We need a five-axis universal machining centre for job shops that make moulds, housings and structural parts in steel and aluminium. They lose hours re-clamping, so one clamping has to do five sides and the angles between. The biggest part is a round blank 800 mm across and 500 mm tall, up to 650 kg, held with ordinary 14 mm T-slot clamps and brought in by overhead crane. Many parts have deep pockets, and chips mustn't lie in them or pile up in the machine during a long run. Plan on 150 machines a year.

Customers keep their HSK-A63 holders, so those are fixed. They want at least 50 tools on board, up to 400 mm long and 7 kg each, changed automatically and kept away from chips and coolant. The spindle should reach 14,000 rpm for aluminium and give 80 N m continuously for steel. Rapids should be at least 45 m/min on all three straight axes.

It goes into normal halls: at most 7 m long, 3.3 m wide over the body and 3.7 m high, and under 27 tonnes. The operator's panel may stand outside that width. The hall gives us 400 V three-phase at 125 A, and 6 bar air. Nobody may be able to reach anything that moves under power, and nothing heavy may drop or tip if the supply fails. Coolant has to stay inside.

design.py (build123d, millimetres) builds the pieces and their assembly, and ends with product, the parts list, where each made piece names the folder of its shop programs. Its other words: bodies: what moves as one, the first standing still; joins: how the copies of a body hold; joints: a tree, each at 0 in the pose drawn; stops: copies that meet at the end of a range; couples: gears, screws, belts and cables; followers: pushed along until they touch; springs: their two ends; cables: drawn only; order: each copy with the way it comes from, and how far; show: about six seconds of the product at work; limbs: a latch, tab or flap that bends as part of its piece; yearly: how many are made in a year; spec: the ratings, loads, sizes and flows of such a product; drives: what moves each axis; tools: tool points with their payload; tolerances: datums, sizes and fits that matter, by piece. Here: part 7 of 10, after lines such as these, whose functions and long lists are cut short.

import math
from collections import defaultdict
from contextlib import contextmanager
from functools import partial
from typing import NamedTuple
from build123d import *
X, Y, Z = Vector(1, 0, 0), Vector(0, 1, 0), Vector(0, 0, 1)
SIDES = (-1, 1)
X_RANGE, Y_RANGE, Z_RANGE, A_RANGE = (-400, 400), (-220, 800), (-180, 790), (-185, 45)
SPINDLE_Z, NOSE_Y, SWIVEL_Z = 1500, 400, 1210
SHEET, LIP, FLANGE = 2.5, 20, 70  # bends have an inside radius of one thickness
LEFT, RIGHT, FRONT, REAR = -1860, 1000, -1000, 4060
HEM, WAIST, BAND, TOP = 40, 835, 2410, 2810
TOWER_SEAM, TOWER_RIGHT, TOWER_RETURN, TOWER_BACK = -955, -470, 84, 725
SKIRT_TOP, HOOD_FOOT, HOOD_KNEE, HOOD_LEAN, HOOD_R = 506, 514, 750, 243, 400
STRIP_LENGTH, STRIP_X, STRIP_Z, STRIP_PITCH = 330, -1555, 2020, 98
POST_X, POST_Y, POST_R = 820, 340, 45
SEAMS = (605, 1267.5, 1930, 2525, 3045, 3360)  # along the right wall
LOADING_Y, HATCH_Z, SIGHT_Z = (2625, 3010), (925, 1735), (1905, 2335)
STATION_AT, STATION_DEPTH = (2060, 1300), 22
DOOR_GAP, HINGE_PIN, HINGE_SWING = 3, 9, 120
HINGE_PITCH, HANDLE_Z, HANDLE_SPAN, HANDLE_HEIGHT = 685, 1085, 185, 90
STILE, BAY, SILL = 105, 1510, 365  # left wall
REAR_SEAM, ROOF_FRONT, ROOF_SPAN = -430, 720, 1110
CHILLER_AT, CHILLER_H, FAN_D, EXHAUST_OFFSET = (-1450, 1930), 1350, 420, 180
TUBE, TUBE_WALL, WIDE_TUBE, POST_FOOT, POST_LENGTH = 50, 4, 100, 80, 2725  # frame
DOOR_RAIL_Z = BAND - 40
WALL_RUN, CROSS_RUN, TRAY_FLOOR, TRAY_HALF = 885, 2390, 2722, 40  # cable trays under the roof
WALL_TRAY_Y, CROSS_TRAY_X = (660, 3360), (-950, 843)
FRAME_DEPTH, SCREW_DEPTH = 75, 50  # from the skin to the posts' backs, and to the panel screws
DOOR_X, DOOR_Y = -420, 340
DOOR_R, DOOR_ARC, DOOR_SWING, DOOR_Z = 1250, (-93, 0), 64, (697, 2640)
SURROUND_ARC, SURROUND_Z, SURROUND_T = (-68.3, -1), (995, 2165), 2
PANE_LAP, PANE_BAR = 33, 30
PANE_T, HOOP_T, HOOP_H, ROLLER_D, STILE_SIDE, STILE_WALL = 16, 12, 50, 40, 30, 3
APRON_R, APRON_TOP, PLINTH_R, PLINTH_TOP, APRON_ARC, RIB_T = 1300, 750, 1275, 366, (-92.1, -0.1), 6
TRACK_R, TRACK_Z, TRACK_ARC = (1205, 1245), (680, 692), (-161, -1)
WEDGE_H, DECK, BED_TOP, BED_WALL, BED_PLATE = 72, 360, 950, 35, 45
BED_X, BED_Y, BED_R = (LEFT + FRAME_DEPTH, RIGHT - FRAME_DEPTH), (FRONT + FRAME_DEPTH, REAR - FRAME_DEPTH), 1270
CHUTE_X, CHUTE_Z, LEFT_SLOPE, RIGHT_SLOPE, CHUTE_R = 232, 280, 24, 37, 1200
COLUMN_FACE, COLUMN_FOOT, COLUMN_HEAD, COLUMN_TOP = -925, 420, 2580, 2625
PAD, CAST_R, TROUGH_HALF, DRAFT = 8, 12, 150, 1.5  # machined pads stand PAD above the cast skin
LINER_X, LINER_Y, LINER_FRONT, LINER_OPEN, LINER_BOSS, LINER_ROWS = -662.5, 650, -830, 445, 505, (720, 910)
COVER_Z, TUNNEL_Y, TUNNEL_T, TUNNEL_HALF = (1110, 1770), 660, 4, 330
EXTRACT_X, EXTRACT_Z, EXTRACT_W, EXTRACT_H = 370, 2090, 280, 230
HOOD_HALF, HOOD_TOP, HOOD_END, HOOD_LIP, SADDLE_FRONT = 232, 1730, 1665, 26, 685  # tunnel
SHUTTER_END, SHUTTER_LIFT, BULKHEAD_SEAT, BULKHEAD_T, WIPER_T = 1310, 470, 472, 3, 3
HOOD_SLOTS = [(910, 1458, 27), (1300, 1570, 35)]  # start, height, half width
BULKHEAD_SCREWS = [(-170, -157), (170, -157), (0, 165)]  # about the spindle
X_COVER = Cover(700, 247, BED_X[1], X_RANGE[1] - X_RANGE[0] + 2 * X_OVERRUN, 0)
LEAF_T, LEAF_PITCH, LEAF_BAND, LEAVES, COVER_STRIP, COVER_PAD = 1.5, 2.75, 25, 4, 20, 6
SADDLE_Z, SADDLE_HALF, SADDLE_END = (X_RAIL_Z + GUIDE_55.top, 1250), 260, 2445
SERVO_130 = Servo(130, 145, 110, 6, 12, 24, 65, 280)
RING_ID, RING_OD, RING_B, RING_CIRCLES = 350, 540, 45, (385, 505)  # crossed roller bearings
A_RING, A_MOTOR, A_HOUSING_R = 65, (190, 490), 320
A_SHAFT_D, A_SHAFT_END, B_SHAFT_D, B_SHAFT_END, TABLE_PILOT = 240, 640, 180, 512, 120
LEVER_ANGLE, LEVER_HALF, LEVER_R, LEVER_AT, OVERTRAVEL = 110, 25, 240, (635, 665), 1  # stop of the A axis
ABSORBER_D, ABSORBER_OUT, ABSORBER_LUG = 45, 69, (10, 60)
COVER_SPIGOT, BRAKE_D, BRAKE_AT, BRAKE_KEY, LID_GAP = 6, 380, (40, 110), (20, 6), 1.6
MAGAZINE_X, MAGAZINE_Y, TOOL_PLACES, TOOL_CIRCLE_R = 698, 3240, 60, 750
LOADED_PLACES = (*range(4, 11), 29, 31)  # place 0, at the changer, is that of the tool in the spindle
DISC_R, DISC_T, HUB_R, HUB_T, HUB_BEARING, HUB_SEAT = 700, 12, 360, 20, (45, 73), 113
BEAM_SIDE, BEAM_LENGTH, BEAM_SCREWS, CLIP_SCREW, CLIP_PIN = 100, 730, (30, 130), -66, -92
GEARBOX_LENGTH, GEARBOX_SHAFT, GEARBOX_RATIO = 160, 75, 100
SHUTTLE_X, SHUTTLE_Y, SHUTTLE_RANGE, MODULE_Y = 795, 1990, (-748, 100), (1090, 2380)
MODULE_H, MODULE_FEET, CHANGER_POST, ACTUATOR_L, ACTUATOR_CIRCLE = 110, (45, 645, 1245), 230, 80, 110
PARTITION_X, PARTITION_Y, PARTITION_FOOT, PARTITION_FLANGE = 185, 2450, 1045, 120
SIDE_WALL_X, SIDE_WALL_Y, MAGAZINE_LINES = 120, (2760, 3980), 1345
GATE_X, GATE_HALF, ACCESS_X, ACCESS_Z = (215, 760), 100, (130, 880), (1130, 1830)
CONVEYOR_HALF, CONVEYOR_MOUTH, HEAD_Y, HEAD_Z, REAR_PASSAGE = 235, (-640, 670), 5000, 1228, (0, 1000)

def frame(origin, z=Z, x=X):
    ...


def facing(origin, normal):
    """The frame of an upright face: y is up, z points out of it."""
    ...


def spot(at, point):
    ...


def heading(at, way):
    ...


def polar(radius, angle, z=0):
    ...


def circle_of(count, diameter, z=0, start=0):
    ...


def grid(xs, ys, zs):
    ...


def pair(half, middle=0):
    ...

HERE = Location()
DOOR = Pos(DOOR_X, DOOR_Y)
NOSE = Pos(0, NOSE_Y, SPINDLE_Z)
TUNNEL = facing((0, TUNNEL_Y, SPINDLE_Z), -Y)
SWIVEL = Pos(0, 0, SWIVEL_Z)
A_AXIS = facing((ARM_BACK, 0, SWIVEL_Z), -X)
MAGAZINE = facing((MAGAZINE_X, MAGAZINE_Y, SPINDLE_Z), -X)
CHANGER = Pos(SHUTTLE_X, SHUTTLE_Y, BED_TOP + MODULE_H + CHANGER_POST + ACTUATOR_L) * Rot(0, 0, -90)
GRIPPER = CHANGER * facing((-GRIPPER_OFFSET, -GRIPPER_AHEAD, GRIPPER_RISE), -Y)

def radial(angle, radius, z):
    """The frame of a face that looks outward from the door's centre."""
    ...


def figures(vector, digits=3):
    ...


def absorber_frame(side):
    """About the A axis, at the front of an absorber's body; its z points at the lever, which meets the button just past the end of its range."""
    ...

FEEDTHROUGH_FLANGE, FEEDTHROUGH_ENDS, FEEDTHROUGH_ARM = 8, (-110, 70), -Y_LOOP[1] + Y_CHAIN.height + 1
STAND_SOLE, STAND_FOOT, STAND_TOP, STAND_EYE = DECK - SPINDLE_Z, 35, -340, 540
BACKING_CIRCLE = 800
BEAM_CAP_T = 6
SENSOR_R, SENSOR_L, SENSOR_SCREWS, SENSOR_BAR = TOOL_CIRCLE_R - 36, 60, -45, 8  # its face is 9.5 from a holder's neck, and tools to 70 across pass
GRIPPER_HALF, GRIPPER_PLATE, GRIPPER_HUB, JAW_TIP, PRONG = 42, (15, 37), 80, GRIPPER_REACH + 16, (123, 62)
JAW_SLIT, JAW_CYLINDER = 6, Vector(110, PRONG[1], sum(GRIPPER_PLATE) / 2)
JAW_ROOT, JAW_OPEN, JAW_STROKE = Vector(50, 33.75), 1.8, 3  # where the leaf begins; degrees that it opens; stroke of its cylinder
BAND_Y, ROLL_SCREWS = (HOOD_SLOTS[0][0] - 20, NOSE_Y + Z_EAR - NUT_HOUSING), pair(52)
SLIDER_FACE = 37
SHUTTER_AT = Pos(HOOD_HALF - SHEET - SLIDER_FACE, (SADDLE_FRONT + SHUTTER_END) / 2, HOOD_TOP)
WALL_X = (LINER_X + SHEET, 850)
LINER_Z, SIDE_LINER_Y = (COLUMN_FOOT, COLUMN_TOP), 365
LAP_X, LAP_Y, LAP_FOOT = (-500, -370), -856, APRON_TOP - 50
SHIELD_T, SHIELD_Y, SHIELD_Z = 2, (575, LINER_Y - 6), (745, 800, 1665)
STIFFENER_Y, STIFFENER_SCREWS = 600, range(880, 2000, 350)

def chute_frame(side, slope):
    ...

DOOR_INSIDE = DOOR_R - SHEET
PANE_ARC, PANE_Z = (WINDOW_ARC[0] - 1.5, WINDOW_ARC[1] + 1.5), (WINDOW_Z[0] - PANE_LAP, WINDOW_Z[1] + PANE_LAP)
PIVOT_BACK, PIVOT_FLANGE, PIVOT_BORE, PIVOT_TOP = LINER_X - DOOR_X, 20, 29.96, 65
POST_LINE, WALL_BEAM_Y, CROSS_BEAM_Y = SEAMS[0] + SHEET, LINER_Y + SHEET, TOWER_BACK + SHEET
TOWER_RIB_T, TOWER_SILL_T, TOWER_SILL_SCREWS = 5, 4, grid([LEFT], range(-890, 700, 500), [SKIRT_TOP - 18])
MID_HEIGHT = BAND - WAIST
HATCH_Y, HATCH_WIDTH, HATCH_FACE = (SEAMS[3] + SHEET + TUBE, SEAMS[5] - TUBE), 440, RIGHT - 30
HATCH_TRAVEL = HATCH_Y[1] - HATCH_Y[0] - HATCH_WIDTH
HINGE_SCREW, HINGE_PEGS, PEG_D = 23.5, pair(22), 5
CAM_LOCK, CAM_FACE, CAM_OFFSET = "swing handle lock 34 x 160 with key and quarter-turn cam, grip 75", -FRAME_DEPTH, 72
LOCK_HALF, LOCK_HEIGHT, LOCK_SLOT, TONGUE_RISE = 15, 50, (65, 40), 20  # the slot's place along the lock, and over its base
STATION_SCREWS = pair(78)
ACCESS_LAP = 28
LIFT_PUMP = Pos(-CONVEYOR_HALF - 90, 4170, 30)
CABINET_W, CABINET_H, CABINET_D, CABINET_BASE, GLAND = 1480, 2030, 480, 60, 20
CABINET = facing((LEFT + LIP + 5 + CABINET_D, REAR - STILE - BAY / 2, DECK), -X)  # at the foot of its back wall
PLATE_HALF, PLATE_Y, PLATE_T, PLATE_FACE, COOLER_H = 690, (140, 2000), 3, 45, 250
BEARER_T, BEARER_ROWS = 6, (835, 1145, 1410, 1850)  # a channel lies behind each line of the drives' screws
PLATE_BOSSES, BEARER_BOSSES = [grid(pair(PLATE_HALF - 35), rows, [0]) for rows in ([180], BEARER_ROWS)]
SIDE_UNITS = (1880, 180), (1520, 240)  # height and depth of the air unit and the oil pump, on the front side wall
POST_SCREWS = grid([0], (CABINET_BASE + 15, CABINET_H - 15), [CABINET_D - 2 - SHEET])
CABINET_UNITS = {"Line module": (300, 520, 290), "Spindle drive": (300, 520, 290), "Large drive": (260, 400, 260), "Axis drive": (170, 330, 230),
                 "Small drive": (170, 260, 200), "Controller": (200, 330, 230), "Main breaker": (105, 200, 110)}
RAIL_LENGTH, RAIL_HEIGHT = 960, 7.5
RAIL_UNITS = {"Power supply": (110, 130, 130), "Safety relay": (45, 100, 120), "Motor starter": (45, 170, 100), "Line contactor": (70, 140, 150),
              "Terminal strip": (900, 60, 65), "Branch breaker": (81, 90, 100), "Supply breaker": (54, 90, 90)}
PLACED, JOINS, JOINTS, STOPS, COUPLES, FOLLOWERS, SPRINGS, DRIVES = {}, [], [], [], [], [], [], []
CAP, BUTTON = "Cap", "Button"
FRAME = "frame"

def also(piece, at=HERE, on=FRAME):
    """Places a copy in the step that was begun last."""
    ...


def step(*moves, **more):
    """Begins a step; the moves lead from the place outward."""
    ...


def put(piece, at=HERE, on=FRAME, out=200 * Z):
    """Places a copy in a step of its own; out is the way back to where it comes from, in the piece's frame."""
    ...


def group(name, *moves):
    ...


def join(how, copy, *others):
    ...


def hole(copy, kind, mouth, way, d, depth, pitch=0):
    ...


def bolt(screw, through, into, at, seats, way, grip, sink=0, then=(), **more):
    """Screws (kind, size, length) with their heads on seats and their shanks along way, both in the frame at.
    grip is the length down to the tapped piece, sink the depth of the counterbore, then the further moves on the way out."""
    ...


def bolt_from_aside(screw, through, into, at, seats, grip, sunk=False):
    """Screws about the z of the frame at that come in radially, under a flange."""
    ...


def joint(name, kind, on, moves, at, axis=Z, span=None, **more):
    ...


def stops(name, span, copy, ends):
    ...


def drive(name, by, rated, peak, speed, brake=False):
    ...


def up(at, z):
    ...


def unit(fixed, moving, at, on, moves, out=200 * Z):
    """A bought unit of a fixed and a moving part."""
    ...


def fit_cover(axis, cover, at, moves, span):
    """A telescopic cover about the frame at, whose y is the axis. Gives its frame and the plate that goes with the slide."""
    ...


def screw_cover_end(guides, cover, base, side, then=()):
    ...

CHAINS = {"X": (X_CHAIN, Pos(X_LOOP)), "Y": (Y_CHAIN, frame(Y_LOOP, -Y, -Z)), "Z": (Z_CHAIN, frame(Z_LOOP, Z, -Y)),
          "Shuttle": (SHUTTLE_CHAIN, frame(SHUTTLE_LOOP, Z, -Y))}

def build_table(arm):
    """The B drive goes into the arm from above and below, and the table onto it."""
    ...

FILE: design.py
def erect_a_axis():
    on, turns, back = "y slide", "arm", 900 * Z
    joint("a axis", "hinge", on, turns, SWIVEL, X, A_RANGE, after={"z axis": Z_RANGE[1]})
    with group("a rotor", -900 * X):
        shaft, rotor = put("A shaft", A_AXIS, turns), put("A rotor", up(A_AXIS, A_MOTOR[0]), turns, back)
        bolt((CAP, 10, 35), [shaft], rotor, A_AXIS, circle_of(8, 448, A_MOTOR[0] - 17, 22.5), Z, 17, 18)
    with group("arm and table", 100 * X, -100 * Y, 120 * Z, -1500 * Y):
        arm = put("Swivel arm", SWIVEL, turns)
        build_table(arm)
    bolt((CAP, 12, 110), [shaft, A_RACE], arm, A_AXIS, circle_of(12, RING_CIRCLES[0], A_RING + 85), -Z, 85, 48)
    end = up(A_AXIS, A_MOTOR[1])
    stator, cover = put("A stator", up(A_AXIS, A_MOTOR[0]), on, back), put("A end cover", end, on, back)
    bolt((CAP, 12, 60), [cover], stator, end, circle_of(6, 522, 40), -Z, 40)
    bolt((CAP, 12, 55), [cover], Y_SLIDE, end, circle_of(6, 602, 40, 30), -Z, 40 - COVER_SPIGOT)
    at = up(end, BRAKE_AT[0])
    brake = put("A brake", at, on, back)
    join("press", shaft, also("A brake hub", at * Rot(0, 0, LEVER_ANGLE), turns))
    bolt((CAP, 12, 60), [brake], cover, at, circle_of(8, 340, 40), -Z, 40, BRAKE_AT[1] - BRAKE_AT[0] - 36)
    encoder, drum = put("A encoder", up(end, 110), on, back), also("A encoder drum", up(end, 112), turns)
    join("press", shaft, drum)
    bolt((CAP, 8, 35), [encoder], brake, end, circle_of(4, 310, 134, 67.5), -Z, 24)
    for at in [end * absorber_frame(side) for side in SIDES]:
        step(heading(at, 115 * Z), -400 * X)
        also("Absorber body", at, on)
        also("Absorber rod", at, on)
        step(heading(at, -65 * Z), -400 * X)
        also("Absorber nut", up(at, -ABSORBER_LUG[1] - 10), on)
    at = A_AXIS * Rot(0, 0, LEVER_ANGLE)
    lever, seat = put("Stop lever", at, turns, back), LEVER_AT[1] + FEEDTHROUGH_FLANGE
    barrel = put("Feedthrough barrel", up(at, LEVER_AT[1]), turns, back)
    also("Feedthrough stem", up(A_AXIS, LEVER_AT[1]), on)
    bolt((CAP, 12, 55), [barrel, lever], shaft, at, circle_of(6, 210, seat, 30), -Z, seat - A_SHAFT_END)
    drive("a axis", (stator, rotor), 5200, 9500, 150, brake=True)
    return cover


# ---------------------------------------------------------------- Erection: magazine and changer

def erect_magazine():
    turns, motor_turns = "magazine", "magazine motor"
    joint(turns, "hinge", FRAME, turns, MAGAZINE)
    joint(motor_turns, "hinge", FRAME, motor_turns, MAGAZINE)
    stand = put("Magazine stand", MAGAZINE, out=200 * Y)
    bolt((CAP, 16, 60), [stand], BED, MAGAZINE, grid(pair(180), [STAND_SOLE + STAND_FOOT - 3], (520, 640, 760)), -Y, STAND_FOOT - 3, 3)
    outer, inner = unit("Hub bearing outer", "Hub bearing inner", up(MAGAZINE, HUB_BEARING[0]), FRAME, turns, -200 * Z)
    bolt((CAP, 8, 35), [outer], stand, MAGAZINE, circle_of(6, 217, HUB_BEARING[0] + 9), Z, 19, 9)
    hub = put("Magazine hub", MAGAZINE, turns, -200 * Z)
    bolt((CAP, 8, 50), [hub], inner, MAGAZINE, circle_of(6, 139, 12), Z, HUB_BEARING[0] - 12, 12)
    at = up(MAGAZINE, HUB_SEAT) * Rot(0, 180, 0)
    case, output = unit("Magazine gearbox", "Gearbox output", at, FRAME, turns, -200 * Z)
    sun = also("Gearbox input", at, motor_turns)
    join("press", hub, output)
    bolt_from_aside((CAP, 10, 35), [case], stand, at, circle_of(4, 165, -12, 45), 12)
    at = up(at, -GEARBOX_LENGTH) * Rot(0, 0, 180)
    motor = unit("Magazine motor", "Magazine motor shaft", at, FRAME, motor_turns, -200 * Z)
    bolt((CAP, 8, 30), motor[:1], case, at, circle_of(4, SERVO_130.circle, -SERVO_130.flange, 45), Z, SERVO_130.flange)
    at, seat = PLACED[sun].at, Vector(4, 17.5, 22 - GEARBOX_LENGTH)
    bolt((CAP, 5, 16), [sun], sun, at, [seat], -X, 4, 20, then=[100 * X])
    hole(case, "clear", spot(at, seat), heading(at, X), 10, 70)
    join("clamp", motor[1], sun)
    COUPLES.append({"follows": motor_turns, "drive": turns, "ratio": GEARBOX_RATIO, "between": [sun, output], "unit": True})
    drive(turns, motor, 1260, 1600, 90, brake=True)
    at = frame((MAGAZINE_X - HUB_SEAT - BEAM_SIDE / 2, MAGAZINE_Y - 80, SPINDLE_Z - 130), Y, -Z)
    with group("sensor beam", 200 * Y):
        beam, cap = put("Sensor beam", at), put("Beam cap", up(at, BEAM_LENGTH))
        join("weld", beam, cap)
        end = up(at, BEAM_LENGTH)
        bolt(SHEET_SCREW, [beam], put("Cutter sensor", end, out=-800 * Z), end, grid([-15], [-BEAM_SIDE / 2], (-22, -44)), Y, TUBE_WALL)
    bolt((CAP, 10, 25), [beam], stand, at, grid([0], [TUBE_WALL - BEAM_SIDE / 2], BEAM_SCREWS), -Y, TUBE_WALL)
    top, flank = at * frame((-BEAM_SIDE / 2, 0, 400), -X, -Y), at * frame((BEAM_SIDE / 2 - 5, BEAM_SIDE / 2, 565), Y, -X)
    bolt(SHEET_SCREW, [put("Index pointer", top, out=40 * Z)], beam, top, grid((0, 28), [0], [SHEET]), -Z, SHEET)
    bolt(PANEL_SCREW, [put("Cable bracket", flank)], beam, flank, grid((25, 70), [0], [SHEET]), -Z, SHEET)
    end = up(at, BEAM_LENGTH + BEAM_CAP_T)
    bolt((BUTTON, 8, 16), [put("Sensor shield", end)], cap, end, grid(pair(12, -5), [-35], [SHEET]), -Z, SHEET)
    at = MAGAZINE * frame((0, -SENSOR_R, HUB_BEARING[1] + 10), -Z, -Y)
    bar = put("Sensor bar", at)
    bolt((CAP, 8, 20), [bar], stand, at, grid((-230, -190), [0], [SENSOR_BAR]), -Z, SENSOR_BAR)
    bolt((CAP, 5, 25), [put("Tool sensor", up(at, SENSOR_BAR))], bar, at, grid([SENSOR_SCREWS], pair(10), [SENSOR_BAR + 18]), -Z, 18, 22)
    stations = [MAGAZINE * Rot(0, 0, k * 360 / TOOL_PLACES) * Pos(TOOL_CIRCLE_R, 0) for k in range(TOOL_PLACES)]
    with group("tool disc", 300 * X):
        disc = put("Magazine disc", MAGAZINE, turns)
        bolt((CAP, 8, 20), [disc], put("Backing ring", up(MAGAZINE, -DISC_T - 10), turns, -50 * Z), MAGAZINE, circle_of(24, BACKING_CIRCLE, 0, 7.5), -Z, DISC_T)
        step(-40 * X)
        clips = [also("Spread clip" if k in LOADED_PLACES else "Tool clip", station, turns) for k, station in enumerate(stations)]
        for station in stations:
            hole(disc, "tapped", spot(station, CLIP_SCREW * X), heading(station, -Z), 6, 13)
            hole(disc, "reamed", spot(station, CLIP_PIN * X), heading(station, -Z), 6, DISC_T + 0.5)
        for k in LOADED_PLACES:
            join("snap", clips[k], put("Stored tool", stations[k], turns, 80 * X))
    bolt((CAP, 10, 25), [disc], hub, MAGAZINE, circle_of(8, 660, -DISC_T), Z, DISC_T)


def erect_changer():
    joint("shuttle", "slide", FRAME, "shuttle", Pos(SHUTTLE_X, SHUTTLE_Y, BED_TOP), Y, SHUTTLE_RANGE)
    at = Pos(SHUTTLE_X, MODULE_Y[0], BED_TOP)
    module, runner = put("Shuttle module", at), also("Shuttle carriage", Pos(SHUTTLE_X, SHUTTLE_Y, BED_TOP), "shuttle")
    also("Shuttle chain", CHAINS["Shuttle"][1])
    bolt((CAP, 8, 30), [module], BED, at, grid(pair(65), MODULE_FEET, [12]), -Z, 12)
    stops("shuttle", SHUTTLE_RANGE, runner, (module, module))
    drive("shuttle", (module, runner), 900, 2700, 1000)
    at = Pos(SHUTTLE_X, SHUTTLE_Y, BED_TOP + MODULE_H)
    carrier = put("Changer post", at, "shuttle")
    bolt((CAP, 8, 30), [carrier], runner, at, circle_of(4, 110, 15), -Z, 15)
    for name, at, span, wall, piece, hub in (("changer swivel", CHANGER, (0, 90), 15, "Changer bracket", 20), ("gripper", GRIPPER, (0, 180), 20, "Double gripper", 25)):
        joint(name, "hinge", PLACED[carrier].body, name, at, Z, span)
        case, flange = unit("Changer actuator", "Actuator flange", at, PLACED[carrier].body, name, 100 * Z)
        bolt_from_aside((CAP, 8, wall + 15), [carrier], case, at, circle_of(4, ACTUATOR_CIRCLE, -ACTUATOR_L - wall, 45), wall, at is GRIPPER)
        drive(name, (case, flange), 50, 120, 180, brake=True)
        carrier = put(piece, at, name, 100 * Z)
        bolt((CAP, 6, 35), [carrier], flange, at, circle_of(4, 60, hub, 45), -Z, hub, (GRIPPER_PLATE[1] - hub) * (at is GRIPPER))
    for name, turn in (("first jaw", 0), ("second jaw", 180)):
        at = GRIPPER * Rot(0, 0, turn) * facing(JAW_CYLINDER, Y)
        barrel, plunger = unit("Jaw cylinder", "Jaw plunger", at, "gripper", name, 40 * Z)
        joint(name, "slide", "gripper", name, at, Z, (-JAW_STROKE, 0))
        stops(name, (-JAW_STROKE, 0), plunger, (barrel, barrel))
        drive(name, (barrel, plunger), 620, 620, 30)  # 80 bar on a plunger of 10
        hole(carrier, "tapped", at.position, heading(at, -Z), 16, PRONG[1] - GRIPPER_HALF - 1.5, pitch=1.5)


# ---------------------------------------------------------------- Erection: frame, cabinet, fluid units, conveyor

RAIL_X = (BED_X[0] + TUBE / 2, BED_X[1] - TUBE / 2)
BEAM_Z = TOP - TUBE / 2
STILE_Y = [TOWER_BACK + k * (STILE + BAY) for k in range(3)]


def erect_frame():
    """Gives the tubes by their places."""
    tubes, half = {}, TUBE / 2
    with group("enclosure frame", 2800 * Z):
        for side, x, start, places in (("Right", RAIL_X[1], POST_LINE, [("Right post", POST_LINE + WIDE_TUBE / 2), ("Seam post", SEAMS[2] + SHEET + half),
                                                                        ("Seam post", SEAMS[3] + SHEET + half), ("Seam post", SEAMS[5] - half),
                                                                        ("Right post", REAR - STILE / 2)]),
                                       ("Left", RAIL_X[0], CROSS_BEAM_Y, [("Left post", y + STILE / 2) for y in STILE_Y])):
            out, ways = math.copysign(TUBE, x), (X, X, X, -X, X)  # the hatch's two posts face each other
            head = tubes[f"{side} head"] = put(f"{side} head rail", frame((x, start, BEAM_Z), Y), out=2 * out * X)
            posts = tubes[f"{side} posts"] = [put(piece, frame((x + out, y, POST_FOOT), Z, way), out=2 * out * way) for (piece, y), way in zip(places, ways)]
            sill = tubes[f"{side} sill"] = put(f"{side} sill", frame((x, SEAMS[2] if x > 0 else start, DECK + half), Y), out=-2 * out * X)
            join("weld", head, *posts)
            join("weld", sill, *posts[x > 0:])
            if side == "Right":
                tubes["cross"] = [put("Cross beam", facing((RAIL_X[0] + half, y, BEAM_Z), X), out=100 * Y)
                                  for y in (CROSS_BEAM_Y + half, ROOF_FRONT + ROOF_SPAN, PARTITION_Y - half, ROOF_FRONT + 2 * ROOF_SPAN, BED_Y[1] - half)]
            join("weld", head, *tubes["cross"])
        middle = tubes["bay post"] = put("Bay post", Pos(RAIL_X[0] - TUBE, STILE_Y[1] - BAY / 2, DECK), out=-100 * X)
        join("weld", middle, tubes["Left head"], tubes["Left sill"])
        tubes["tower beam"] = put("Tower beam", frame((TOWER_SEAM + half, BED_Y[0], BEAM_Z), Y), out=-100 * Y)
        tubes["wall beam"] = put("Wall beam", facing((TOWER_SEAM + TUBE, WALL_BEAM_Y + half, BEAM_Z), X), out=100 * Y)
        tubes["tower post"] = put("End post", Pos(TOWER_SEAM + SHEET + half, BED_Y[0] - half, POST_FOOT), out=-100 * Y)
        tubes["rear post"] = put("End post", Pos(REAR_SEAM - SHEET - half, BED_Y[1] + half, POST_FOOT) * Rot(0, 0, 180), out=-100 * Y)
        join("weld", tubes["tower beam"], tubes["cross"][0], tubes["wall beam"], tubes["tower post"])
        join("weld", tubes["Right head"], tubes["wall beam"])
        tubes["door rail"] = put("Door rail", frame((RAIL_X[1] + TUBE, POST_LINE + WIDE_TUBE, DOOR_RAIL_Z), Y), out=100 * X)
        join("weld", tubes["door rail"], *tubes["Right posts"][:2])
        join("weld", tubes["cross"][-1], tubes["rear post"])
        join("weld", tubes["cross"][2], put("Cross tray", facing((CROSS_TRAY_X[0], CROSS_RUN, TRAY_FLOOR), X), out=-100 * Y))
        join("weld", put("Wall tray", facing((WALL_RUN, WALL_TRAY_Y[0], TRAY_FLOOR), Y), out=-100 * Y), *tubes["Right posts"][:4])
        wall = hang_magazine_walls(tubes["cross"][2:], tubes["Right posts"][2])
    for tube, lengths in (("Right sill", range(130, 2000, 900)), ("Left sill", range(130, 3200, 1500)), ("tower post", (70, 220)), ("rear post", (70, 220))):
        bolt((CAP, 12, 30), [tubes[tube]], BED, PLACED[tubes[tube]].at, grid([0], [half - TUBE_WALL], lengths), Y, TUBE_WALL, TUBE - TUBE_WALL)
    post = tubes["Right posts"][0]
    bolt((CAP, 12, 30), [post], BED, PLACED[post].at, grid([TUBE_WALL - half], [0], (70, 220)), -X, TUBE_WALL, TUBE - TUBE_WALL)
    bolt((BUTTON, 6, 16), [wall], BED, HERE, grid([SIDE_WALL_X - 18], (SIDE_WALL_Y[0] + 100, SIDE_WALL_Y[1] - 100), [DECK - PAD + SHEET]), -Z, SHEET)
    screw_cover_end(X_GUIDES, X_COVER, post, 1)
    return tubes


def hang_magazine_walls(beams, post):
    """They are screwed to the frame and come down with it. Gives the wall that stands on the bed."""
    partition = put("Partition", facing((PARTITION_X, PARTITION_Y, PARTITION_FOOT), -Y), out=-300 * X)
    bolt(PANEL_SCREW, [partition], beams[0], HERE, grid((250, 750), [PARTITION_Y + SHEET], [BEAM_Z]), -Y, SHEET)
    fasten([partition], post, BED_X[1], PLACED[post].at.position.Y, X, (1150, 2100))
    wall = put("Magazine wall", facing((SIDE_WALL_X, SIDE_WALL_Y[0], DECK - PAD), X), out=-300 * Y)
    at = frame((SIDE_WALL_X, MAGAZINE_Y + 420, SPINDLE_Z - 55), -Y, X)
    bolt(PANEL_SCREW, [put("Cable bracket", at, out=100 * X)], wall, at, grid([SHEET], [0], (17, 35)), -X, SHEET)
    for beam in beams[1:]:
        bolt(PANEL_SCREW, [wall], beam, HERE, [(SIDE_WALL_X - 18, PLACED[beam].at.position.Y, TOP - TUBE - SHEET)], Z, SHEET)
    return wall


class Row(NamedTuple):
    """Heights on the mounting plate: of the units, of the wires over them, and of the cables that leave under them."""
    middle: int
    over: int
    under: int
    units: list


CABINET_ROWS = [Row(1630, 1975, 1325, [("Line module", -490), ("Spindle drive", -170), ("Large drive", 130), ("Large drive", 410)]),
                Row(990, 1275, 750, [("Large drive", -500), *[("Axis drive", x) for x in (-275, -95, 85)], *[("Small drive", x) for x in (265, 445)]]),
                Row(520, 710, 335, [("Controller", -570), ("Power supply", -350), ("Safety relay", -250), ("Supply breaker", -185), *[("Motor starter", x) for x in range(-120, 181, 50)],
                                    ("Branch breaker", 280), ("Line contactor", 400), ("Main breaker", 590)]),
                Row(250, 310, 180, [("Terminal strip", 30)])]


def erect_cabinet():
    """Gives the row of each unit."""
    step(CABINET_BASE * Z, -700 * X)
    cabinet, rows, face = also("Cabinet", CABINET), {}, up(CABINET, PLATE_FACE)
    bolt((CAP, 12, 30), [cabinet], BED, CABINET, grid(pair(600), [4], (80, 280)), -Y, 4, then=[100 * Y, 600 * Z])
    with group("mounting plate", heading(face, 600 * Z)):
        sheet = put("Mounting plate", face * Pos(-PLATE_HALF, PLATE_Y[0]))
        bearers = {y: put("Plate bearer", face * Pos(0, y, -PLATE_T), out=-100 * Z) for y in BEARER_ROWS}
        for y, bearer in bearers.items():
            bolt((BUTTON, 6, 10), [sheet], bearer, face, [boss - 28 * Y for boss in BEARER_BOSSES if boss.Y == y], -Z, PLATE_T)
    bolt((CAP, 8, 20), [sheet], cabinet, face, PLATE_BOSSES, -Z, PLATE_T)
    for y, bearer in bearers.items():
        bolt((CAP, 8, 20), [sheet, bearer], cabinet, face, [boss for boss in BEARER_BOSSES if boss.Y == y], -Z, PLATE_T + BEARER_T)
    for row in CABINET_ROWS:
        if any(piece in RAIL_UNITS for piece, _ in row.units):
            at = face * Pos(30, row.middle)
            rail = put("Hat rail", at, out=600 * Z)
            bolt((BUTTON, 6, 6), [rail], sheet, at, grid(pair(RAIL_LENGTH / 2 - 15), [0], [1]), -Z, 1)
        for piece, across in row.units:
            at = face * Pos(across, row.middle)
            copy = put(piece, at, out=600 * Z)
            rows[copy] = row
            if piece in RAIL_UNITS:
                join("snap", rail, copy)
            elif row in CABINET_ROWS[:2]:  # the drives; the wide ones take four screws
                width, height, _ = CABINET_UNITS[piece]
                for y in pair(height / 2 - 10):
                    bearer = bearers[min(BEARER_ROWS, key=lambda level: abs(level - row.middle - y))]
                    bolt((CAP, 6, 16), [copy, sheet], bearer, at, grid(pair(width / 2 - 40) if width > 200 else [0], [y], [4]), -Z, 4 + PLATE_T)
            else:
                bolt((BUTTON, 6, 10), [copy], sheet, at, grid([0], pair(CABINET_UNITS[piece][1] / 2 - 10), [4]), -Z, 4)
    for row in CABINET_ROWS[:-1]:
        join("glue", sheet, put("Wiring duct", face * Pos(-10, row.over), out=600 * Z))
    step(-150 * X, turn={"at": figures(spot(CABINET, (0, CABINET_H / 2, CABINET_D))), "axis": [1, 0, 0], "angle": 25})
    post = also("Cabinet post", CABINET * Pos(-WIDE_TUBE / 2, CABINET_BASE + 4, CABINET_D - 2))
    bolt((BUTTON, 6, 6), [post], cabinet, CABINET, POST_SCREWS, Z, SHEET)
    join("glue", cabinet, put("Cabinet seal", CABINET))
    for piece, at in (("Air unit", AIR_UNIT), ("Oil pump", OIL_PUMP)):
        bolt(SHEET_SCREW, [put(piece, at, out=60 * Z)], cabinet, at, grid(pair(160), [0], [4]), -Z, 4, then=[140 * Z, -700 * X])
    return rows


HYDRAULICS, CHILLER = Pos(-1450, 1200, DECK) * Rot(0, 0, 180), Pos(*CHILLER_AT, DECK)
AIR_UNIT, OIL_PUMP = [facing(spot(CABINET, (CABINET_W / 2, height, depth)), -Y) for height, depth in SIDE_UNITS]


def erect_fluid_units():
    for piece, at, lugs in (("Hydraulic unit", HYDRAULICS, 282), ("Chiller", CHILLER, 322)):
        bolt((CAP, 10, 25), [put(piece, at)], BED, at, grid(pair(170), pair(lugs), [6]), -Z, 6)


def erect_exhaust():
    step(60 * Z, 60 * Y, Vector(0, 0, 150), Vector(0, 90, 450), 700 * Z)
    join("glue", "Chiller-1", also("Exhaust duct", up(CHILLER, CHILLER_H)))  # set on the fan's collar in duct sealant

def erect_conveyor():
    head = Pos(0, HEAD_Y, HEAD_Z)
    joint("conveyor", "hinge", FRAME, "conveyor shaft", head, -X)
    casing, _ = unit("Conveyor casing", "Conveyor belt", HERE, FRAME, FRAME, 4800 * Y)
    also("Conveyor skirt")
    also("Lift pump", LIFT_PUMP)
    drive("conveyor", (also("Conveyor motor", head), also("Conveyor shaft", head, "conveyor shaft")), 250, 450, 36)
    bolt((CAP, 10, 25), [casing], BED, HERE, grid(pair(80), [BED_Y[1] + 6], [325]), -Y, 6)


# ---------------------------------------------------------------- Erection: work area

def erect_tunnel():
    """Gives the frame of the X cover."""
    on, middle, heights = "saddle", sum(COVER_Z) / 2, (-185, 15, 215)
    at = NOSE * facing((0, BULKHEAD_SEAT, 0), -Y)
    with group("bulkhead", -400 * Y):
        bulkhead = put("Tunnel bulkhead", at, "z slide")
        join("glue", bulkhead, put("Rail wiper", up(at, BULKHEAD_T), "z slide"))
    bolt((BUTTON, 8, 16), [bulkhead], Z_SLIDE, at, [(*screw, BULKHEAD_T) for screw in BULKHEAD_SCREWS], -Z, BULKHEAD_T)
    with group("tunnel", -1100 * Y):
        hood, side = put("Tunnel hood", on=on), put("Tunnel side", on=on, out=100 * X)
        join("weld", hood, side)
        join("glue", hood, put("Slot lips", facing((-HOOD_HALF - 2, 0, 0), X), on, -100 * Z))
    for sheet, x, ys in zip((hood, side), pair(HOOD_HALF + 15), ((720, 1175, 1630), (1345, 1630))):
        bolt((BUTTON, 6, 16), [sheet], SADDLE, HERE, grid([x], ys, [SADDLE_Z[1] + TUNNEL_T]), -Z, TUNNEL_T)
    at = facing((-HOOD_HALF, BAND_Y[0], HOOD_SLOTS[0][1]), -X)
    step(-6 * X, 600 * Z)
    _, band, end = also("Slot cover case", at, on), also("Slot cover spring", at, "z slide"), BAND_Y[0] - BAND_Y[1]
    for y in ROLL_SCREWS:
        hole(hood, "tapped", spot(at, (25, y, 0)), X, 5, TUNNEL_T + 0.5)
    bolt((BUTTON, 6, 16), [band], Z_SLIDE, at, [(end + 4, 0, 12)], -X, 4, then=[600 * Y])
    SPRINGS.append({"copy": band, "from": [on, figures(spot(at, 0.25 * Z))], "to": ["z slide", figures(spot(at, (end, 0, 0.25)))]})
    joint("shutter", "slide", on, "shutter", SHUTTER_AT, Z, (0, SHUTTER_LIFT))
    barrel, slider = unit("Shutter cylinder", "Shutter slider", SHUTTER_AT, on, "shutter")
    bolt(PANEL_SCREW, [barrel], hood, SHUTTER_AT, grid([0], pair(35), [8]), -Z, 8)
    at = SHUTTER_AT * facing((SLIDER_FACE, 0, 0), X)
    bolt((BUTTON, 6, 10), [put("Shutter", at, "shutter")], slider, at, grid(pair(20), [80], [SHEET]), -Z, SHEET)
    stops("shutter", (0, SHUTTER_LIFT), slider, (barrel, barrel))
    drive("shutter", (barrel, slider), 290, 290, 600)  # 6 bar on a bore of 25
    guides, head = fit_cover("X", X_COVER, frame((0, TUNNEL_Y + COVER_PAD, middle), -Y, -Z), on, X_RANGE)
    screw_cover_end(guides, X_COVER, COLUMN, -1, [-100 * Z])
    front = put("Tunnel plate", TUNNEL, on, 600 * Z)
    bolt((BUTTON, 6, 25), [front, head], SADDLE, TUNNEL, grid(pair(160), [-285], [TUNNEL_T]), -Z, TUNNEL_T + COVER_PAD + LEAF_T)
    bolt((BUTTON, 6, 12), [front], head, TUNNEL, grid(pair(TUNNEL_HALF - 35), heights, [TUNNEL_T]), -Z, TUNNEL_T)
    seats = grid(pair(135), [230], [TUNNEL_T + 2]) + grid(pair(243), (80, -55, -190), [TUNNEL_T + 2])
    bolt((BUTTON, 6, 6), [put("Tunnel surround", up(TUNNEL, TUNNEL_T), on, 600 * Z)], front, TUNNEL, seats, -Z, 2)
    for x in pair(TUNNEL_HALF - COVER_STRIP / 2):
        strip = put("Cover strip", TUNNEL * Pos(x, middle - SPINDLE_Z, TUNNEL_T), on)
        bolt((BUTTON, 6, 6), [strip], front, TUNNEL, grid([x], heights, [TUNNEL_T + 2]), -Z, 2)
    return guides


REAR_WALL, LINER_SCREWS = facing((0, LINER_Y + SHEET, 0), -Y), (-530, 85, 700)


def erect_lower_liner():
    lower = put("Lower liner", out=-200 * Y)
    bolt((BUTTON, 6, 16), [lower], BED, REAR_WALL, grid(LINER_SCREWS, LINER_ROWS, [SHEET]), -Z, SHEET)
    return lower


def erect_chutes():
    for piece, side, slope in (("Left chute", -1, LEFT_SLOPE), ("Right chute", 1, RIGHT_SLOPE)):
        at = chute_frame(side, slope)
        step(200 * Z, -side * 16 * X, 360 * Z, -side * 40 * X, -1600 * Y)
        bolt((BUTTON, 6, 16), [also(piece, at)], BED, at, grid([side * 70], (-350, 550), [SHEET]), -Z, SHEET)


def erect_upper_liner():
    upper = put("Upper liner", REAR_WALL, out=1100 * Y)
    bolt((BUTTON, 6, 10), [upper], TUBES["wall beam"], REAR_WALL, grid(LINER_SCREWS, [BEAM_Z], [SHEET]), -Z, SHEET)
    at = Pos(POST_X - 35, LINER_Y, COVER_Z[1] - 10) * Rot(0, 0, 180)
    bolt((BUTTON, 6, 8), [put("Drip rail", at, out=200 * Y)], upper, at, grid((75, 705, 1335), [2], [92]), -Y, 2)
    at = REAR_WALL * Pos(EXTRACT_X, EXTRACT_Z, SHEET)
    step(200 * Y, 1500 * Z)
    hood = also("Extraction hood", up(at, -SHEET))
    bolt((BUTTON, 6, 10), [put("Extraction frame", at), upper], hood, at, grid(pair(EXTRACT_W / 2 + 25), pair(EXTRACT_H / 2 + 25), [3]), -Z, 3 + SHEET)
    return upper


def screw_to_rear_liners(liner, x):
    for sheet, z in zip((LOWER_LINER, UPPER_LINER), (1020, 1950)):
        bolt((BUTTON, 6, 8), [liner], sheet, REAR_WALL, [(x, z, 2 * SHEET)], -Z, SHEET)


def erect_left_liners():
    front = put("Front liner", out=2400 * Z)
    join("glue", front, put("Lap seal", Pos(DOOR_X + polar(DOOR_INSIDE - STILE_SIDE, DOOR_ARC[0] + 1).X, LAP_Y), out=-200 * Y))
    with group("corner liner", 100 * Z, 5.25 * X, 2300 * Z):
        corner, bar = put("Corner liner", facing((LINER_X, LINER_Y, LINER_Z[0]), -X)), put("Liner stiffener", facing((LINER_X, STIFFENER_Y, 0), -X))
        bolt((BUTTON, 6, 6), [corner], bar, HERE, grid([WALL_X[0]], [STIFFENER_Y], STIFFENER_SCREWS[-1:]), -X, SHEET)
    for liner, ys in ((front, (-790, -480)), (corner, (480, STIFFENER_Y))):
        bolt((BUTTON, 6, 16), [liner], COLUMN, HERE, grid([WALL_X[0]], ys, (LINER_BOSS - 15, COLUMN_HEAD + 25)), -X, SHEET, then=[20 * X, 2400 * Z])
    screw_to_rear_liners(liner, LINER_X + 20)
    step(60 * X, -150 * Y, 2400 * Z)
    seats = grid([WALL_X[0] + SHIELD_T], [STIFFENER_Y], STIFFENER_SCREWS[:-1])
    bolt((BUTTON, 6, 8), [also("Corner shield"), corner], bar, HERE, seats, -X, SHIELD_T + SHEET)
    at = facing((WALL_X[0], 545, 560), X)
    put("Flushing nozzle", at * Rot(0, 0, -50))
    hole(liner, "tapped", at.position, -X, 20, SHEET + 0.5, pitch=1)
    at = facing((WALL_X[0], 545, 2400), X)
    bolt((BUTTON, 5, 10), [put("Work lamp", at)], liner, at, grid([0], pair(168), [5]), -Z, 5)


def erect_round_front():
    """Gives the stop of the open door."""
    line, outward = sum(TRACK_R) / 2, polar(500, -45)
    with group("plinth", outward):
        low, plinth = put("Plinth rib", DOOR), put("Plinth", DOOR, out=outward)
        join("weld", plinth, low, put("Slot pan", up(DOOR, WEDGE_H - 6), out=-100 * Z))
    with group("apron", outward):
        apron, high = put("Apron", DOOR), put("Apron rib", DOOR, out=-100 * Z)
        join("weld", apron, high, put("Apron ledge", DOOR))
    seats = [polar(BED_R - 10, angle, PLINTH_TOP + RIB_T) for angle in range(-10, -75, -21)]
    bolt((CAP, 8, 30), [high, low], BED, DOOR, seats, -Z, PLINTH_TOP + RIB_T - DECK, then=[polar(-30, -45), 500 * Z])
    step(500 * Z, -1700 * Y)
    join("glue", BED, also("Deck seal", DOOR))
    with group("door track", 2400 * Z):
        track = put("Door track", DOOR)
        legs = [put("Track leg", radial(angle, line, DECK), out=-100 * Y) for angle in range(-5, -160, -25)]
        join("weld", track, *legs)
    for leg in legs:
        bolt((CAP, 10, 25), [leg], BED, PLACED[leg].at, [6 * Y], -Y, 6, then=[40 * X, -30 * Z, 400 * Y] if PLACED[leg].at.position.X > DOOR_X else [100 * Z])
    at = radial(DOOR_ARC[0] - DOOR_SWING, line, TRACK_Z[1])
    stop = put("Door stop", at, out=100 * Y)
    bolt((CAP, 8, 50), [stop], track, at, grid((-14, -36), [40], [0]), -Y, 40)
    erect_chutes()
    wall = put("Splash wall", DOOR, out=2400 * Z)
    for angle in range(-17, -100, -26):
        bolt((BUTTON, 6, 16), [wall], track, radial(angle, TRACK_R[0], sum(TRACK_Z) / 2), [-SHEET * Z], Z, SHEET)
    return stop


def erect_work_door():
    on, pivot = "work door", up(DOOR, COLUMN_TOP - PIVOT_TOP)
    bracket = put("Pivot bracket", pivot, out=100 * X)
    bolt((CAP, 10, 45), [bracket], COLUMN, pivot, grid([PIVOT_BACK + PIVOT_FLANGE], pair(28), [45]), -X, PIVOT_FLANGE)
    pin = put("Door pin", up(pivot, 0.5))
    join("press", bracket, pin)
    with group(on, 2200 * Z):
        shell, within = put("Door shell", DOOR, on), polar(-100, -45)
        hoops = [put(piece, DOOR, on, within) for piece in ("Lower door hoop", "Upper door hoop")]
        stiles = [put("Door stile", DOOR * Rot(0, 0, angle) * Pos(DOOR_INSIDE - 15.05, 0, DOOR_Z[0] + HOOP_H), on, -100 * X)
                  for angle in (DOOR_ARC[0] + 1, DOOR_ARC[1] - 1)]
        roof, surround = put("Door roof", up(DOOR, DOOR_Z[1]), on), put("Window frame", DOOR, on, -within)
        hub = put("Door hub", up(DOOR, DOOR_Z[1] - 40), on, -100 * Z)
        join("weld", shell, *hoops, *stiles, roof, surround)
        join("weld", roof, hub)
        join("press", hub, put("Door bush", PLACED[hub].at, on, -100 * Z))
        at = radial(-3.2, DOOR_R + SURROUND_T, 1040)
        bolt((CAP, 8, 20), [shell, surround], put("Door grip", at, on), at, [-(SHEET + SURROUND_T) * Z], Z, SHEET + SURROUND_T)
        heights = PANE_Z[0] - PANE_BAR / 2, PANE_Z[1] + PANE_BAR / 2 + 2
        bars = [put("Pane bar", up(DOOR, z), on, within) for z in heights]
        join("weld", shell, *bars)
        put("Door pane", DOOR, on, within)
        for bar, z in zip(bars, heights):
            clamp = put("Pane clamp", up(DOOR, z), on, within)
            for angle in (-8, -27.5, -47):
                bolt((BUTTON, 8, 12), [clamp], bar, radial(angle, DOOR_INSIDE - PANE_T, z), [-3 * Z], Z, 3)
        for angle in (-8, -46, -84):
            at = radial(angle, DOOR_INSIDE - HOOP_T, TRACK_Z[1] + ROLLER_D / 2)
            put("Door roller", at, on, -50 * Z)
            hole(hoops[0], "tapped", at.position, heading(at, Z), 10, HOOP_T + 1)
        tongue = radial(DOOR_ARC[1] - 1, DOOR_INSIDE - STILE_SIDE - 0.05, 2450) * Rot(180, 0, 0)
        bolt((CAP, 4, 25), [put("Lock tongue", tongue, on)], stiles[1], tongue, grid([0], pair(14), [TONGUE_RISE + 1.5]), -Z, TONGUE_RISE + 1.5)
    fit_guard_lock(facing((POST_X - SHEET, SIDE_LINER_Y + 22, tongue.position.Z - LOCK_SLOT[0]), -X), "Corner post-1", ["Side liner-1"], -60 * X)
    at = up(PLACED[pin].at, 70)
    put("Door washer", at)
    bolt((CAP, 12, 30), [], pin, at, [3 * Z], -Z, 3)
    joint(on, "hinge", FRAME, on, pivot, -Z, (0, DOOR_SWING), holds_by="hand")
    stops(on, (0, DOOR_SWING), hoops[0], ("Corner post-1", DOOR_STOP))


# ---------------------------------------------------------------- Erection: panels, doors and roofs

PANEL_SCREW, SHEET_SCREW = (BUTTON, 6, 12), (BUTTON, 5, 10)
LOW_SCREWS, MID_SCREWS, BAND_SCREWS, SKIRT_SCREWS = (200, 700), (1000, 2250), (2500, 2720), (120, 330)


def fasten(sheets, post, x, y, way, heights, then=()):
    """Screws panel flanges to the face of a post that lies at x, y."""
    grip = len(sheets) * SHEET
    bolt(PANEL_SCREW, sheets, post, HERE, [Vector(x, y, z) - way * grip for z in heights], way, grip, then=then)


def fit_handle(at, sheet, thickness=SHEET):
    on = PLACED[sheet].body
    put("Handle bar", at, on)
    for post in [also("Handle post", at * Pos(0, y), on) for y in pair(HANDLE_SPAN / 2)]:
        bolt((CAP, 8, 20), [sheet], post, PLACED[post].at, [-thickness * Z], Z, thickness)


def fit_lock(at, sheet):
    """The door is hung unlocked; a quarter turn takes the cam to the frame's x, behind the post."""
    on = PLACED[sheet].body
    lock, name = put("Door lock", at, on), on.replace("door", "lock")
    hole(sheet, "clear", at.position, heading(at, -Z), 22.5, SHEET + 0.5)
    bolt(SHEET_SCREW, [sheet], lock, at, [(0, 60, -SHEET)], Z, SHEET)
    cam = put("Lock cam", at * Rot(0, 0, 90), name, -100 * Z)
    joint(name, "hinge", on, name, at, -Z, (0, 90), holds_by=[lock, cam])
    stops(name, (0, 90), cam, (lock, lock))


def hang_door(name, piece, middle, width, height, jamb, hinged_right, hinges, fitting):
    """A door in the opening about middle, with hinges so far above and below it. One that is hinged at the right hangs upside down."""
    middle = middle * Rot(0, 0, 180 * hinged_right)
    with group(name, heading(middle, 200 * Z)):
        door = put(piece, middle * Pos(DOOR_GAP - width / 2, DOOR_GAP - height / 2), name)
        fitting(door)
    for y in hinges:
        at = middle * Pos(-width / 2, y)
        leaf, wing = unit("Hinge leaf", "Hinge wing", at, FRAME, name)
        for sheet, x in zip((jamb, door), pair(HINGE_SCREW)):
            hole(sheet, "tapped", spot(at, x * X), heading(at, -Z), 6, 6)
            for peg in HINGE_PEGS:
                hole(sheet, "clear", spot(at, (x, peg, 0)), heading(at, -Z), PEG_D + 0.3, SHEET + 0.5)
    joint(name, "hinge", FRAME, name, up(at, HINGE_PIN), -Y, (0, HINGE_SWING), holds_by="hand")
    stops(name, (0, HINGE_SWING), wing, (leaf, leaf))
    return door


def right_wall(y, z, x=RIGHT):
    return facing((x, y, z), X)


def fit_guard_lock(at, into, through=(), out=100 * Z):
    grip = 10 + SHEET * len(through)
    bolt((CAP, 5, 16), [put("Guard lock", at, out=out), *through], into, at, grid([0], (-75, 25), [10]), -Z, grip, LOCK_HEIGHT - 10)


DOOR_LOCKS = [(SEAMS[4] + 75, HATCH_Z[1] + 45, Z), *[(y, DOOR_RAIL_Z - TUBE / 2, -Z) for y in pair(110, SEAMS[1])]]  # the slot's y, the seat's z, and its way up


def fit_door_keeper(rail, y, z, way):
    """The guard lock of a hinged door: it opens only when magazine, changer and axes stand still."""
    fit_guard_lock(frame((BED_X[1] + TUBE - LOCK_HALF, y, z), way, X) * Pos(0, -LOCK_SLOT[0]), rail)


def fit_striker(y, z, way, door):
    join("weld", door, put("Lock striker", right_wall(y, z + way.Z * LOCK_SLOT[1], RIGHT - SHEET), PLACED[door].body, -100 * Z))


def fit_magazine_door(door):
    fit_handle(right_wall(SEAMS[4] + 35, HANDLE_Z), door)
    fit_striker(*DOOR_LOCKS[0], door)


BAY_LOCK_Z = 1950


def bay_keeper(side):
    """The seat of a guard lock on one flank of the fluid bay's middle post, under the lock's slot."""
    return frame((BED_X[0] - TUBE + LOCK_HALF, STILE_Y[1] - BAY / 2 - side * WIDE_TUBE / 2, BAY_LOCK_Z), -side * Y, -side * X)


def fit_left_door(at, keeper, door):
    """Each has a cam lock. The fluid bay is open to the slides, so its doors have a guard lock too."""
    fit_lock(at, door)
    if keeper:
        _, y, z = spot(keeper, LOCK_SLOT[1] * Z)
        join("weld", door, put("Lock striker", frame((LEFT + SHEET, y, z), -X, Z), PLACED[door].body, -100 * Z))


def fit_station(at, sheet):
    unit("Control station", "Station stop", at, FRAME, FRAME)
    for y in STATION_SCREWS:
        hole(sheet, "tapped", spot(at, y * Y), heading(at, -Z), 5, 8.4)
    hole(sheet, "clear", at.position, heading(at, -Z), 12, SHEET + 0.5)


def erect_hatch():
    posts, ends = TUBES["Right posts"][2:4], (HATCH_Z[0] - 25, HATCH_Z[1] + 25)
    lower = put("Hatch guide", right_wall(sum(HATCH_Y) / 2, ends[0], HATCH_FACE))
    tongue = facing((HATCH_FACE - 8, HATCH_Y[0] + 100, HATCH_Z[1] - 25), -X)
    fit_guard_lock(facing((tongue.position.X - TONGUE_RISE, HATCH_Y[0], tongue.position.Z - LOCK_SLOT[0]), Y), posts[0])
    with group("hatch", 60 * Y, 20 * Z, 200 * X):
        hatch = put("Hatch", right_wall(HATCH_Y[0], 0, HATCH_FACE - 8), "hatch")
        fit_handle(right_wall(LOADING_Y[0] + 25, HANDLE_Z, HATCH_FACE), hatch, 8)
        bolt((CAP, 5, 16), [hatch], put("Lock tongue", tongue, "hatch"), tongue, grid([0], pair(6), [-8]), Z, 8)
    upper = put("Hatch guide", right_wall(sum(HATCH_Y) / 2, ends[1], HATCH_FACE) * Rot(0, 0, 180), out=-50 * Y)
    for guide, z in ((lower, ends[0] - 8), (upper, ends[1] + 8)):
        for post, y, side in zip(posts, HATCH_Y, SIDES):
            bolt((CAP, 8, 20), [post], guide, HERE, [(RIGHT - SCREW_DEPTH, y + side * TUBE_WALL, z)], -side * Y, TUBE_WALL, TUBE - TUBE_WALL)
    joint("hatch", "slide", FRAME, "hatch", PLACED[lower].at, X, (0, HATCH_TRAVEL), holds_by="hand")
    stops("hatch", (0, HATCH_TRAVEL), hatch, posts)
    for rail, place in zip((upper, TUBES["door rail"], TUBES["door rail"]), DOOR_LOCKS):
        fit_door_keeper(rail, *place)


def erect_right_wall():
    posts, x = TUBES["Right posts"], RIGHT - SCREW_DEPTH
    front_low, rear_low = put("Front low panel", right_wall(SEAMS[0], HEM)), put("Rear low panel", right_wall(SEAMS[2], HEM))
    plain, vents = put("Plain panel", right_wall(SEAMS[2], WAIST)), put("Vent panel", right_wall(SEAMS[5], WAIST))
    with group("loading panel", 200 * X):
        loading = put("Loading panel", right_wall(SEAMS[3], WAIST))
        join("glue", loading, put("Sight pane", right_wall(0, 0, RIGHT - SHEET - 6), out=-100 * Z))
    front_band, rear_band = put("Front band", right_wall(SEAMS[0], BAND)), put("Rear band", right_wall(SEAMS[1], BAND))
    with group("corner post", 300 * X):
        corner, at = put("Corner post"), right_wall(510, 2670)
        bolt(SHEET_SCREW, [corner], put("Signal lamp", at), at, grid(pair(20), [0], [-SHEET]), Z, SHEET)
    fasten([corner, front_low], posts[0], x, POST_LINE, Y, LOW_SCREWS)
    fasten([corner, front_band], posts[0], x, POST_LINE, Y, BAND_SCREWS)
    fasten([front_band], rear_band, x, SEAMS[1], Y, BAND_SCREWS)
    fasten([front_low, rear_low], posts[1], x, SEAMS[2] + SHEET, Y, LOW_SCREWS)
    fasten([plain], posts[1], x, SEAMS[2] + SHEET, Y, MID_SCREWS)
    fasten([plain, loading], posts[2], x, SEAMS[3] + SHEET, Y, MID_SCREWS)
    fasten([vents], posts[3], x, SEAMS[5], -Y, MID_SCREWS)
    for sheet, heights in ((rear_low, [130]), (vents, MID_SCREWS), (rear_band, BAND_SCREWS)):
        fasten([sheet], posts[4], x, REAR - SHEET, -Y, heights)
    for sheet, other, y, z, way in ((loading, rear_low, SEAMS[4], WAIST, -Z), (loading, rear_band, SEAMS[4], BAND, Z), (vents, rear_low, REAR - STILE, WAIST, -Z)):
        bolt(SHEET_SCREW, [sheet], other, HERE, [Vector(RIGHT - 12, y - 60, z) - way * SHEET], way, SHEET)
    width, middle, hinges = SEAMS[1] - SEAMS[0], (WAIST + BAND) / 2, (-HINGE_PITCH, 0, HINGE_PITCH)
    hang_door("front service door", "Service door", right_wall(SEAMS[1] - width / 2, middle), width, MID_HEIGHT, corner, False, hinges,
              partial(fit_striker, *DOOR_LOCKS[1]))
    hang_door("rear service door", "Service door", right_wall(SEAMS[1] + width / 2, middle), width, MID_HEIGHT, plain, True, hinges,
              partial(fit_striker, *DOOR_LOCKS[2]))
    hang_door("magazine door", "Magazine door", right_wall(sum(SEAMS[4:]) / 2, middle), SEAMS[5] - SEAMS[4], MID_HEIGHT, vents, True, hinges, fit_magazine_door)
    fit_station(right_wall(*STATION_AT), plain)
    at = facing((POST_X, SIDE_LINER_Y, SILL), X)
    liner = put("Side liner", at, out=2500 * Y)
    bolt((BUTTON, 6, 8), [liner], corner, at, grid([25], (500, 1350), [-SHEET]), Z, SHEET)
    screw_to_rear_liners(liner, POST_X - 20)


def erect_left_wall():
    """Two bays with two locked doors each. Gives the front stile."""
    posts, x = TUBES["Left posts"], LEFT + SCREW_DEPTH
    stiles = [put("Left stile", facing((LEFT, y + STILE, HEM), -X)) for y in STILE_Y]
    for k in range(2):
        front, rear = STILE_Y[k] + STILE, STILE_Y[k + 1]
        for piece, z, heights in (("Left skirt", HEM, SKIRT_SCREWS), ("Left band", BAND, BAND_SCREWS)):
            sheet = put(piece, facing((LEFT, rear, z), -X))
            fasten([sheet, stiles[k]], posts[k], x, front - SHEET, -Y, heights)
            fasten([sheet, stiles[k + 1]], posts[k + 1], x, rear + SHEET, Y, heights)
    for k, (bay, pieces) in enumerate((("fluid", ("Chiller door", "Cabinet door")), ("cabinet", ("Cabinet door", "Switch door")))):
        middle = facing((LEFT, STILE_Y[k + 1] - BAY / 2, (SILL + BAND) / 2), -X)
        for name, piece, side, jamb in zip(("rear", "front"), pieces, SIDES, (stiles[k + 1], stiles[k])):
            keeper = bay_keeper(side) if bay == "fluid" else None
            if keeper:
                fit_guard_lock(keeper * Pos(0, -LOCK_SLOT[0]), TUBES["bay post"])
            door = hang_door(f"{name} {bay} door", piece, middle * Pos(side * BAY / 4, 0), BAY / 2, BAND - SILL, jamb, side > 0, pair(HINGE_PITCH),
                             partial(fit_left_door, middle * Pos(side * CAM_OFFSET, 0) * Rot(0, 0, 90 + 90 * side), keeper))
    at = facing((LEFT, *tuple(PLACED["Main breaker-1"].at.position)[1:]), -X)
    bolt(SHEET_SCREW, [put("Switch handle", at, PLACED[door].body)], door, at, grid(pair(24), [0], [4]), -Z, 4, 6)
    hole(door, "clear", at.position, X, 22.5, SHEET + 0.5)
    return stiles[0]


def erect_rear_wall():
    """Gives the panel that the conveyor passes."""
    y, heights = REAR - SCREW_DEPTH, (420, 1500, 2600)
    passed = put("Conveyor panel", facing((BED_X[1], REAR, HEM), Y), out=2800 * Y)
    back = put("Back panel", facing((REAR_SEAM, REAR, HEM), Y))
    fasten([passed], TUBES["Right posts"][-1], BED_X[1], y, X, heights)
    fasten([passed, back], TUBES["rear post"], REAR_SEAM - SHEET, y, -X, heights)
    fasten([back], TUBES["Left posts"][-1], BED_X[0], y, -X, heights)
    xs, zs = [(low - ACCESS_LAP / 2, (low + high) / 2, high + ACCESS_LAP / 2) for low, high in (ACCESS_X, ACCESS_Z)]
    seats = grid(xs[::2], [REAR + SHEET], zs) + grid(xs[1:2], [REAR + SHEET], zs[::2])
    bolt((BUTTON, 6, 10), [put("Access cover", facing((0, REAR + SHEET, 0), -Y), out=-100 * Z)], passed, HERE, seats, -Y, SHEET)
    return passed


def erect_tower():
    """Gives the panel beside the door."""
    post, y = TUBES["tower post"], FRONT + SCREW_DEPTH
    sheet, skirt = put("Tower panel", facing((TOWER_SEAM, FRONT, HEM), -Y)), put("Tower skirt", out=2800 * Z)
    fasten([skirt, sheet], post, TOWER_SEAM + SHEET, y, X, (220, 420))
    fasten([skirt, FRONT_STILE], TUBES["Left posts"][0], LEFT + SCREW_DEPTH, CROSS_BEAM_Y, Y, SKIRT_SCREWS)
    with group("tower hood", 2400 * Z):
        face, shell = put("Tower face"), put("Tower shell", out=200 * Y)
        rib, sill = put("Tower rib", out=100 * Y), put("Tower sill", out=100 * X)
        join("weld", shell, face, rib, sill)
        for k in range(4):
            at = facing((STRIP_X + k * STRIP_PITCH * HOOD_LEAN / (TOP - HOOD_KNEE), FRONT, STRIP_Z + k * STRIP_PITCH), -Y)
            join("glue", face, put("Light strip", at))
    fasten([face, sheet], post, TOWER_SEAM + SHEET, y, X, (800, 1550, 2300), [-580 * X, 1900 * Y])  # reached round the column
    bolt((BUTTON, 6, 8), [TUBES["tower beam"]], shell, HERE, grid([TOWER_SEAM + TUBE_WALL], (-700, -75, 550), [BEAM_Z]), -X, TUBE_WALL, TUBE - TUBE_WALL)
    at = facing((0, CROSS_BEAM_Y, 0), -Y)
    gusset, grip = put("Tower gusset", at, out=1600 * Y), SHEET + TOWER_RIB_T
    bolt(PANEL_SCREW, [gusset], TUBES["cross"][0], at, grid((-1700, -1520), [BEAM_Z], [SHEET]), -Z, SHEET)
    bolt((BUTTON, 8, 16), [rib, gusset], TUBES["cross"][0], at, [(-1260, BEAM_Z, grip)], -Z, grip, then=[-100 * Y, -400 * Z])
    bolt((BUTTON, 8, 16), [rib, FRONT_STILE], TUBES["Left posts"][0], at, grid([LEFT + SCREW_DEPTH], (600, 900), [grip]), -Z, grip, then=[100 * X, -400 * Z])
    bolt(PANEL_SCREW, [skirt], sill, HERE, TOWER_SILL_SCREWS, X, SHEET)
    return sheet
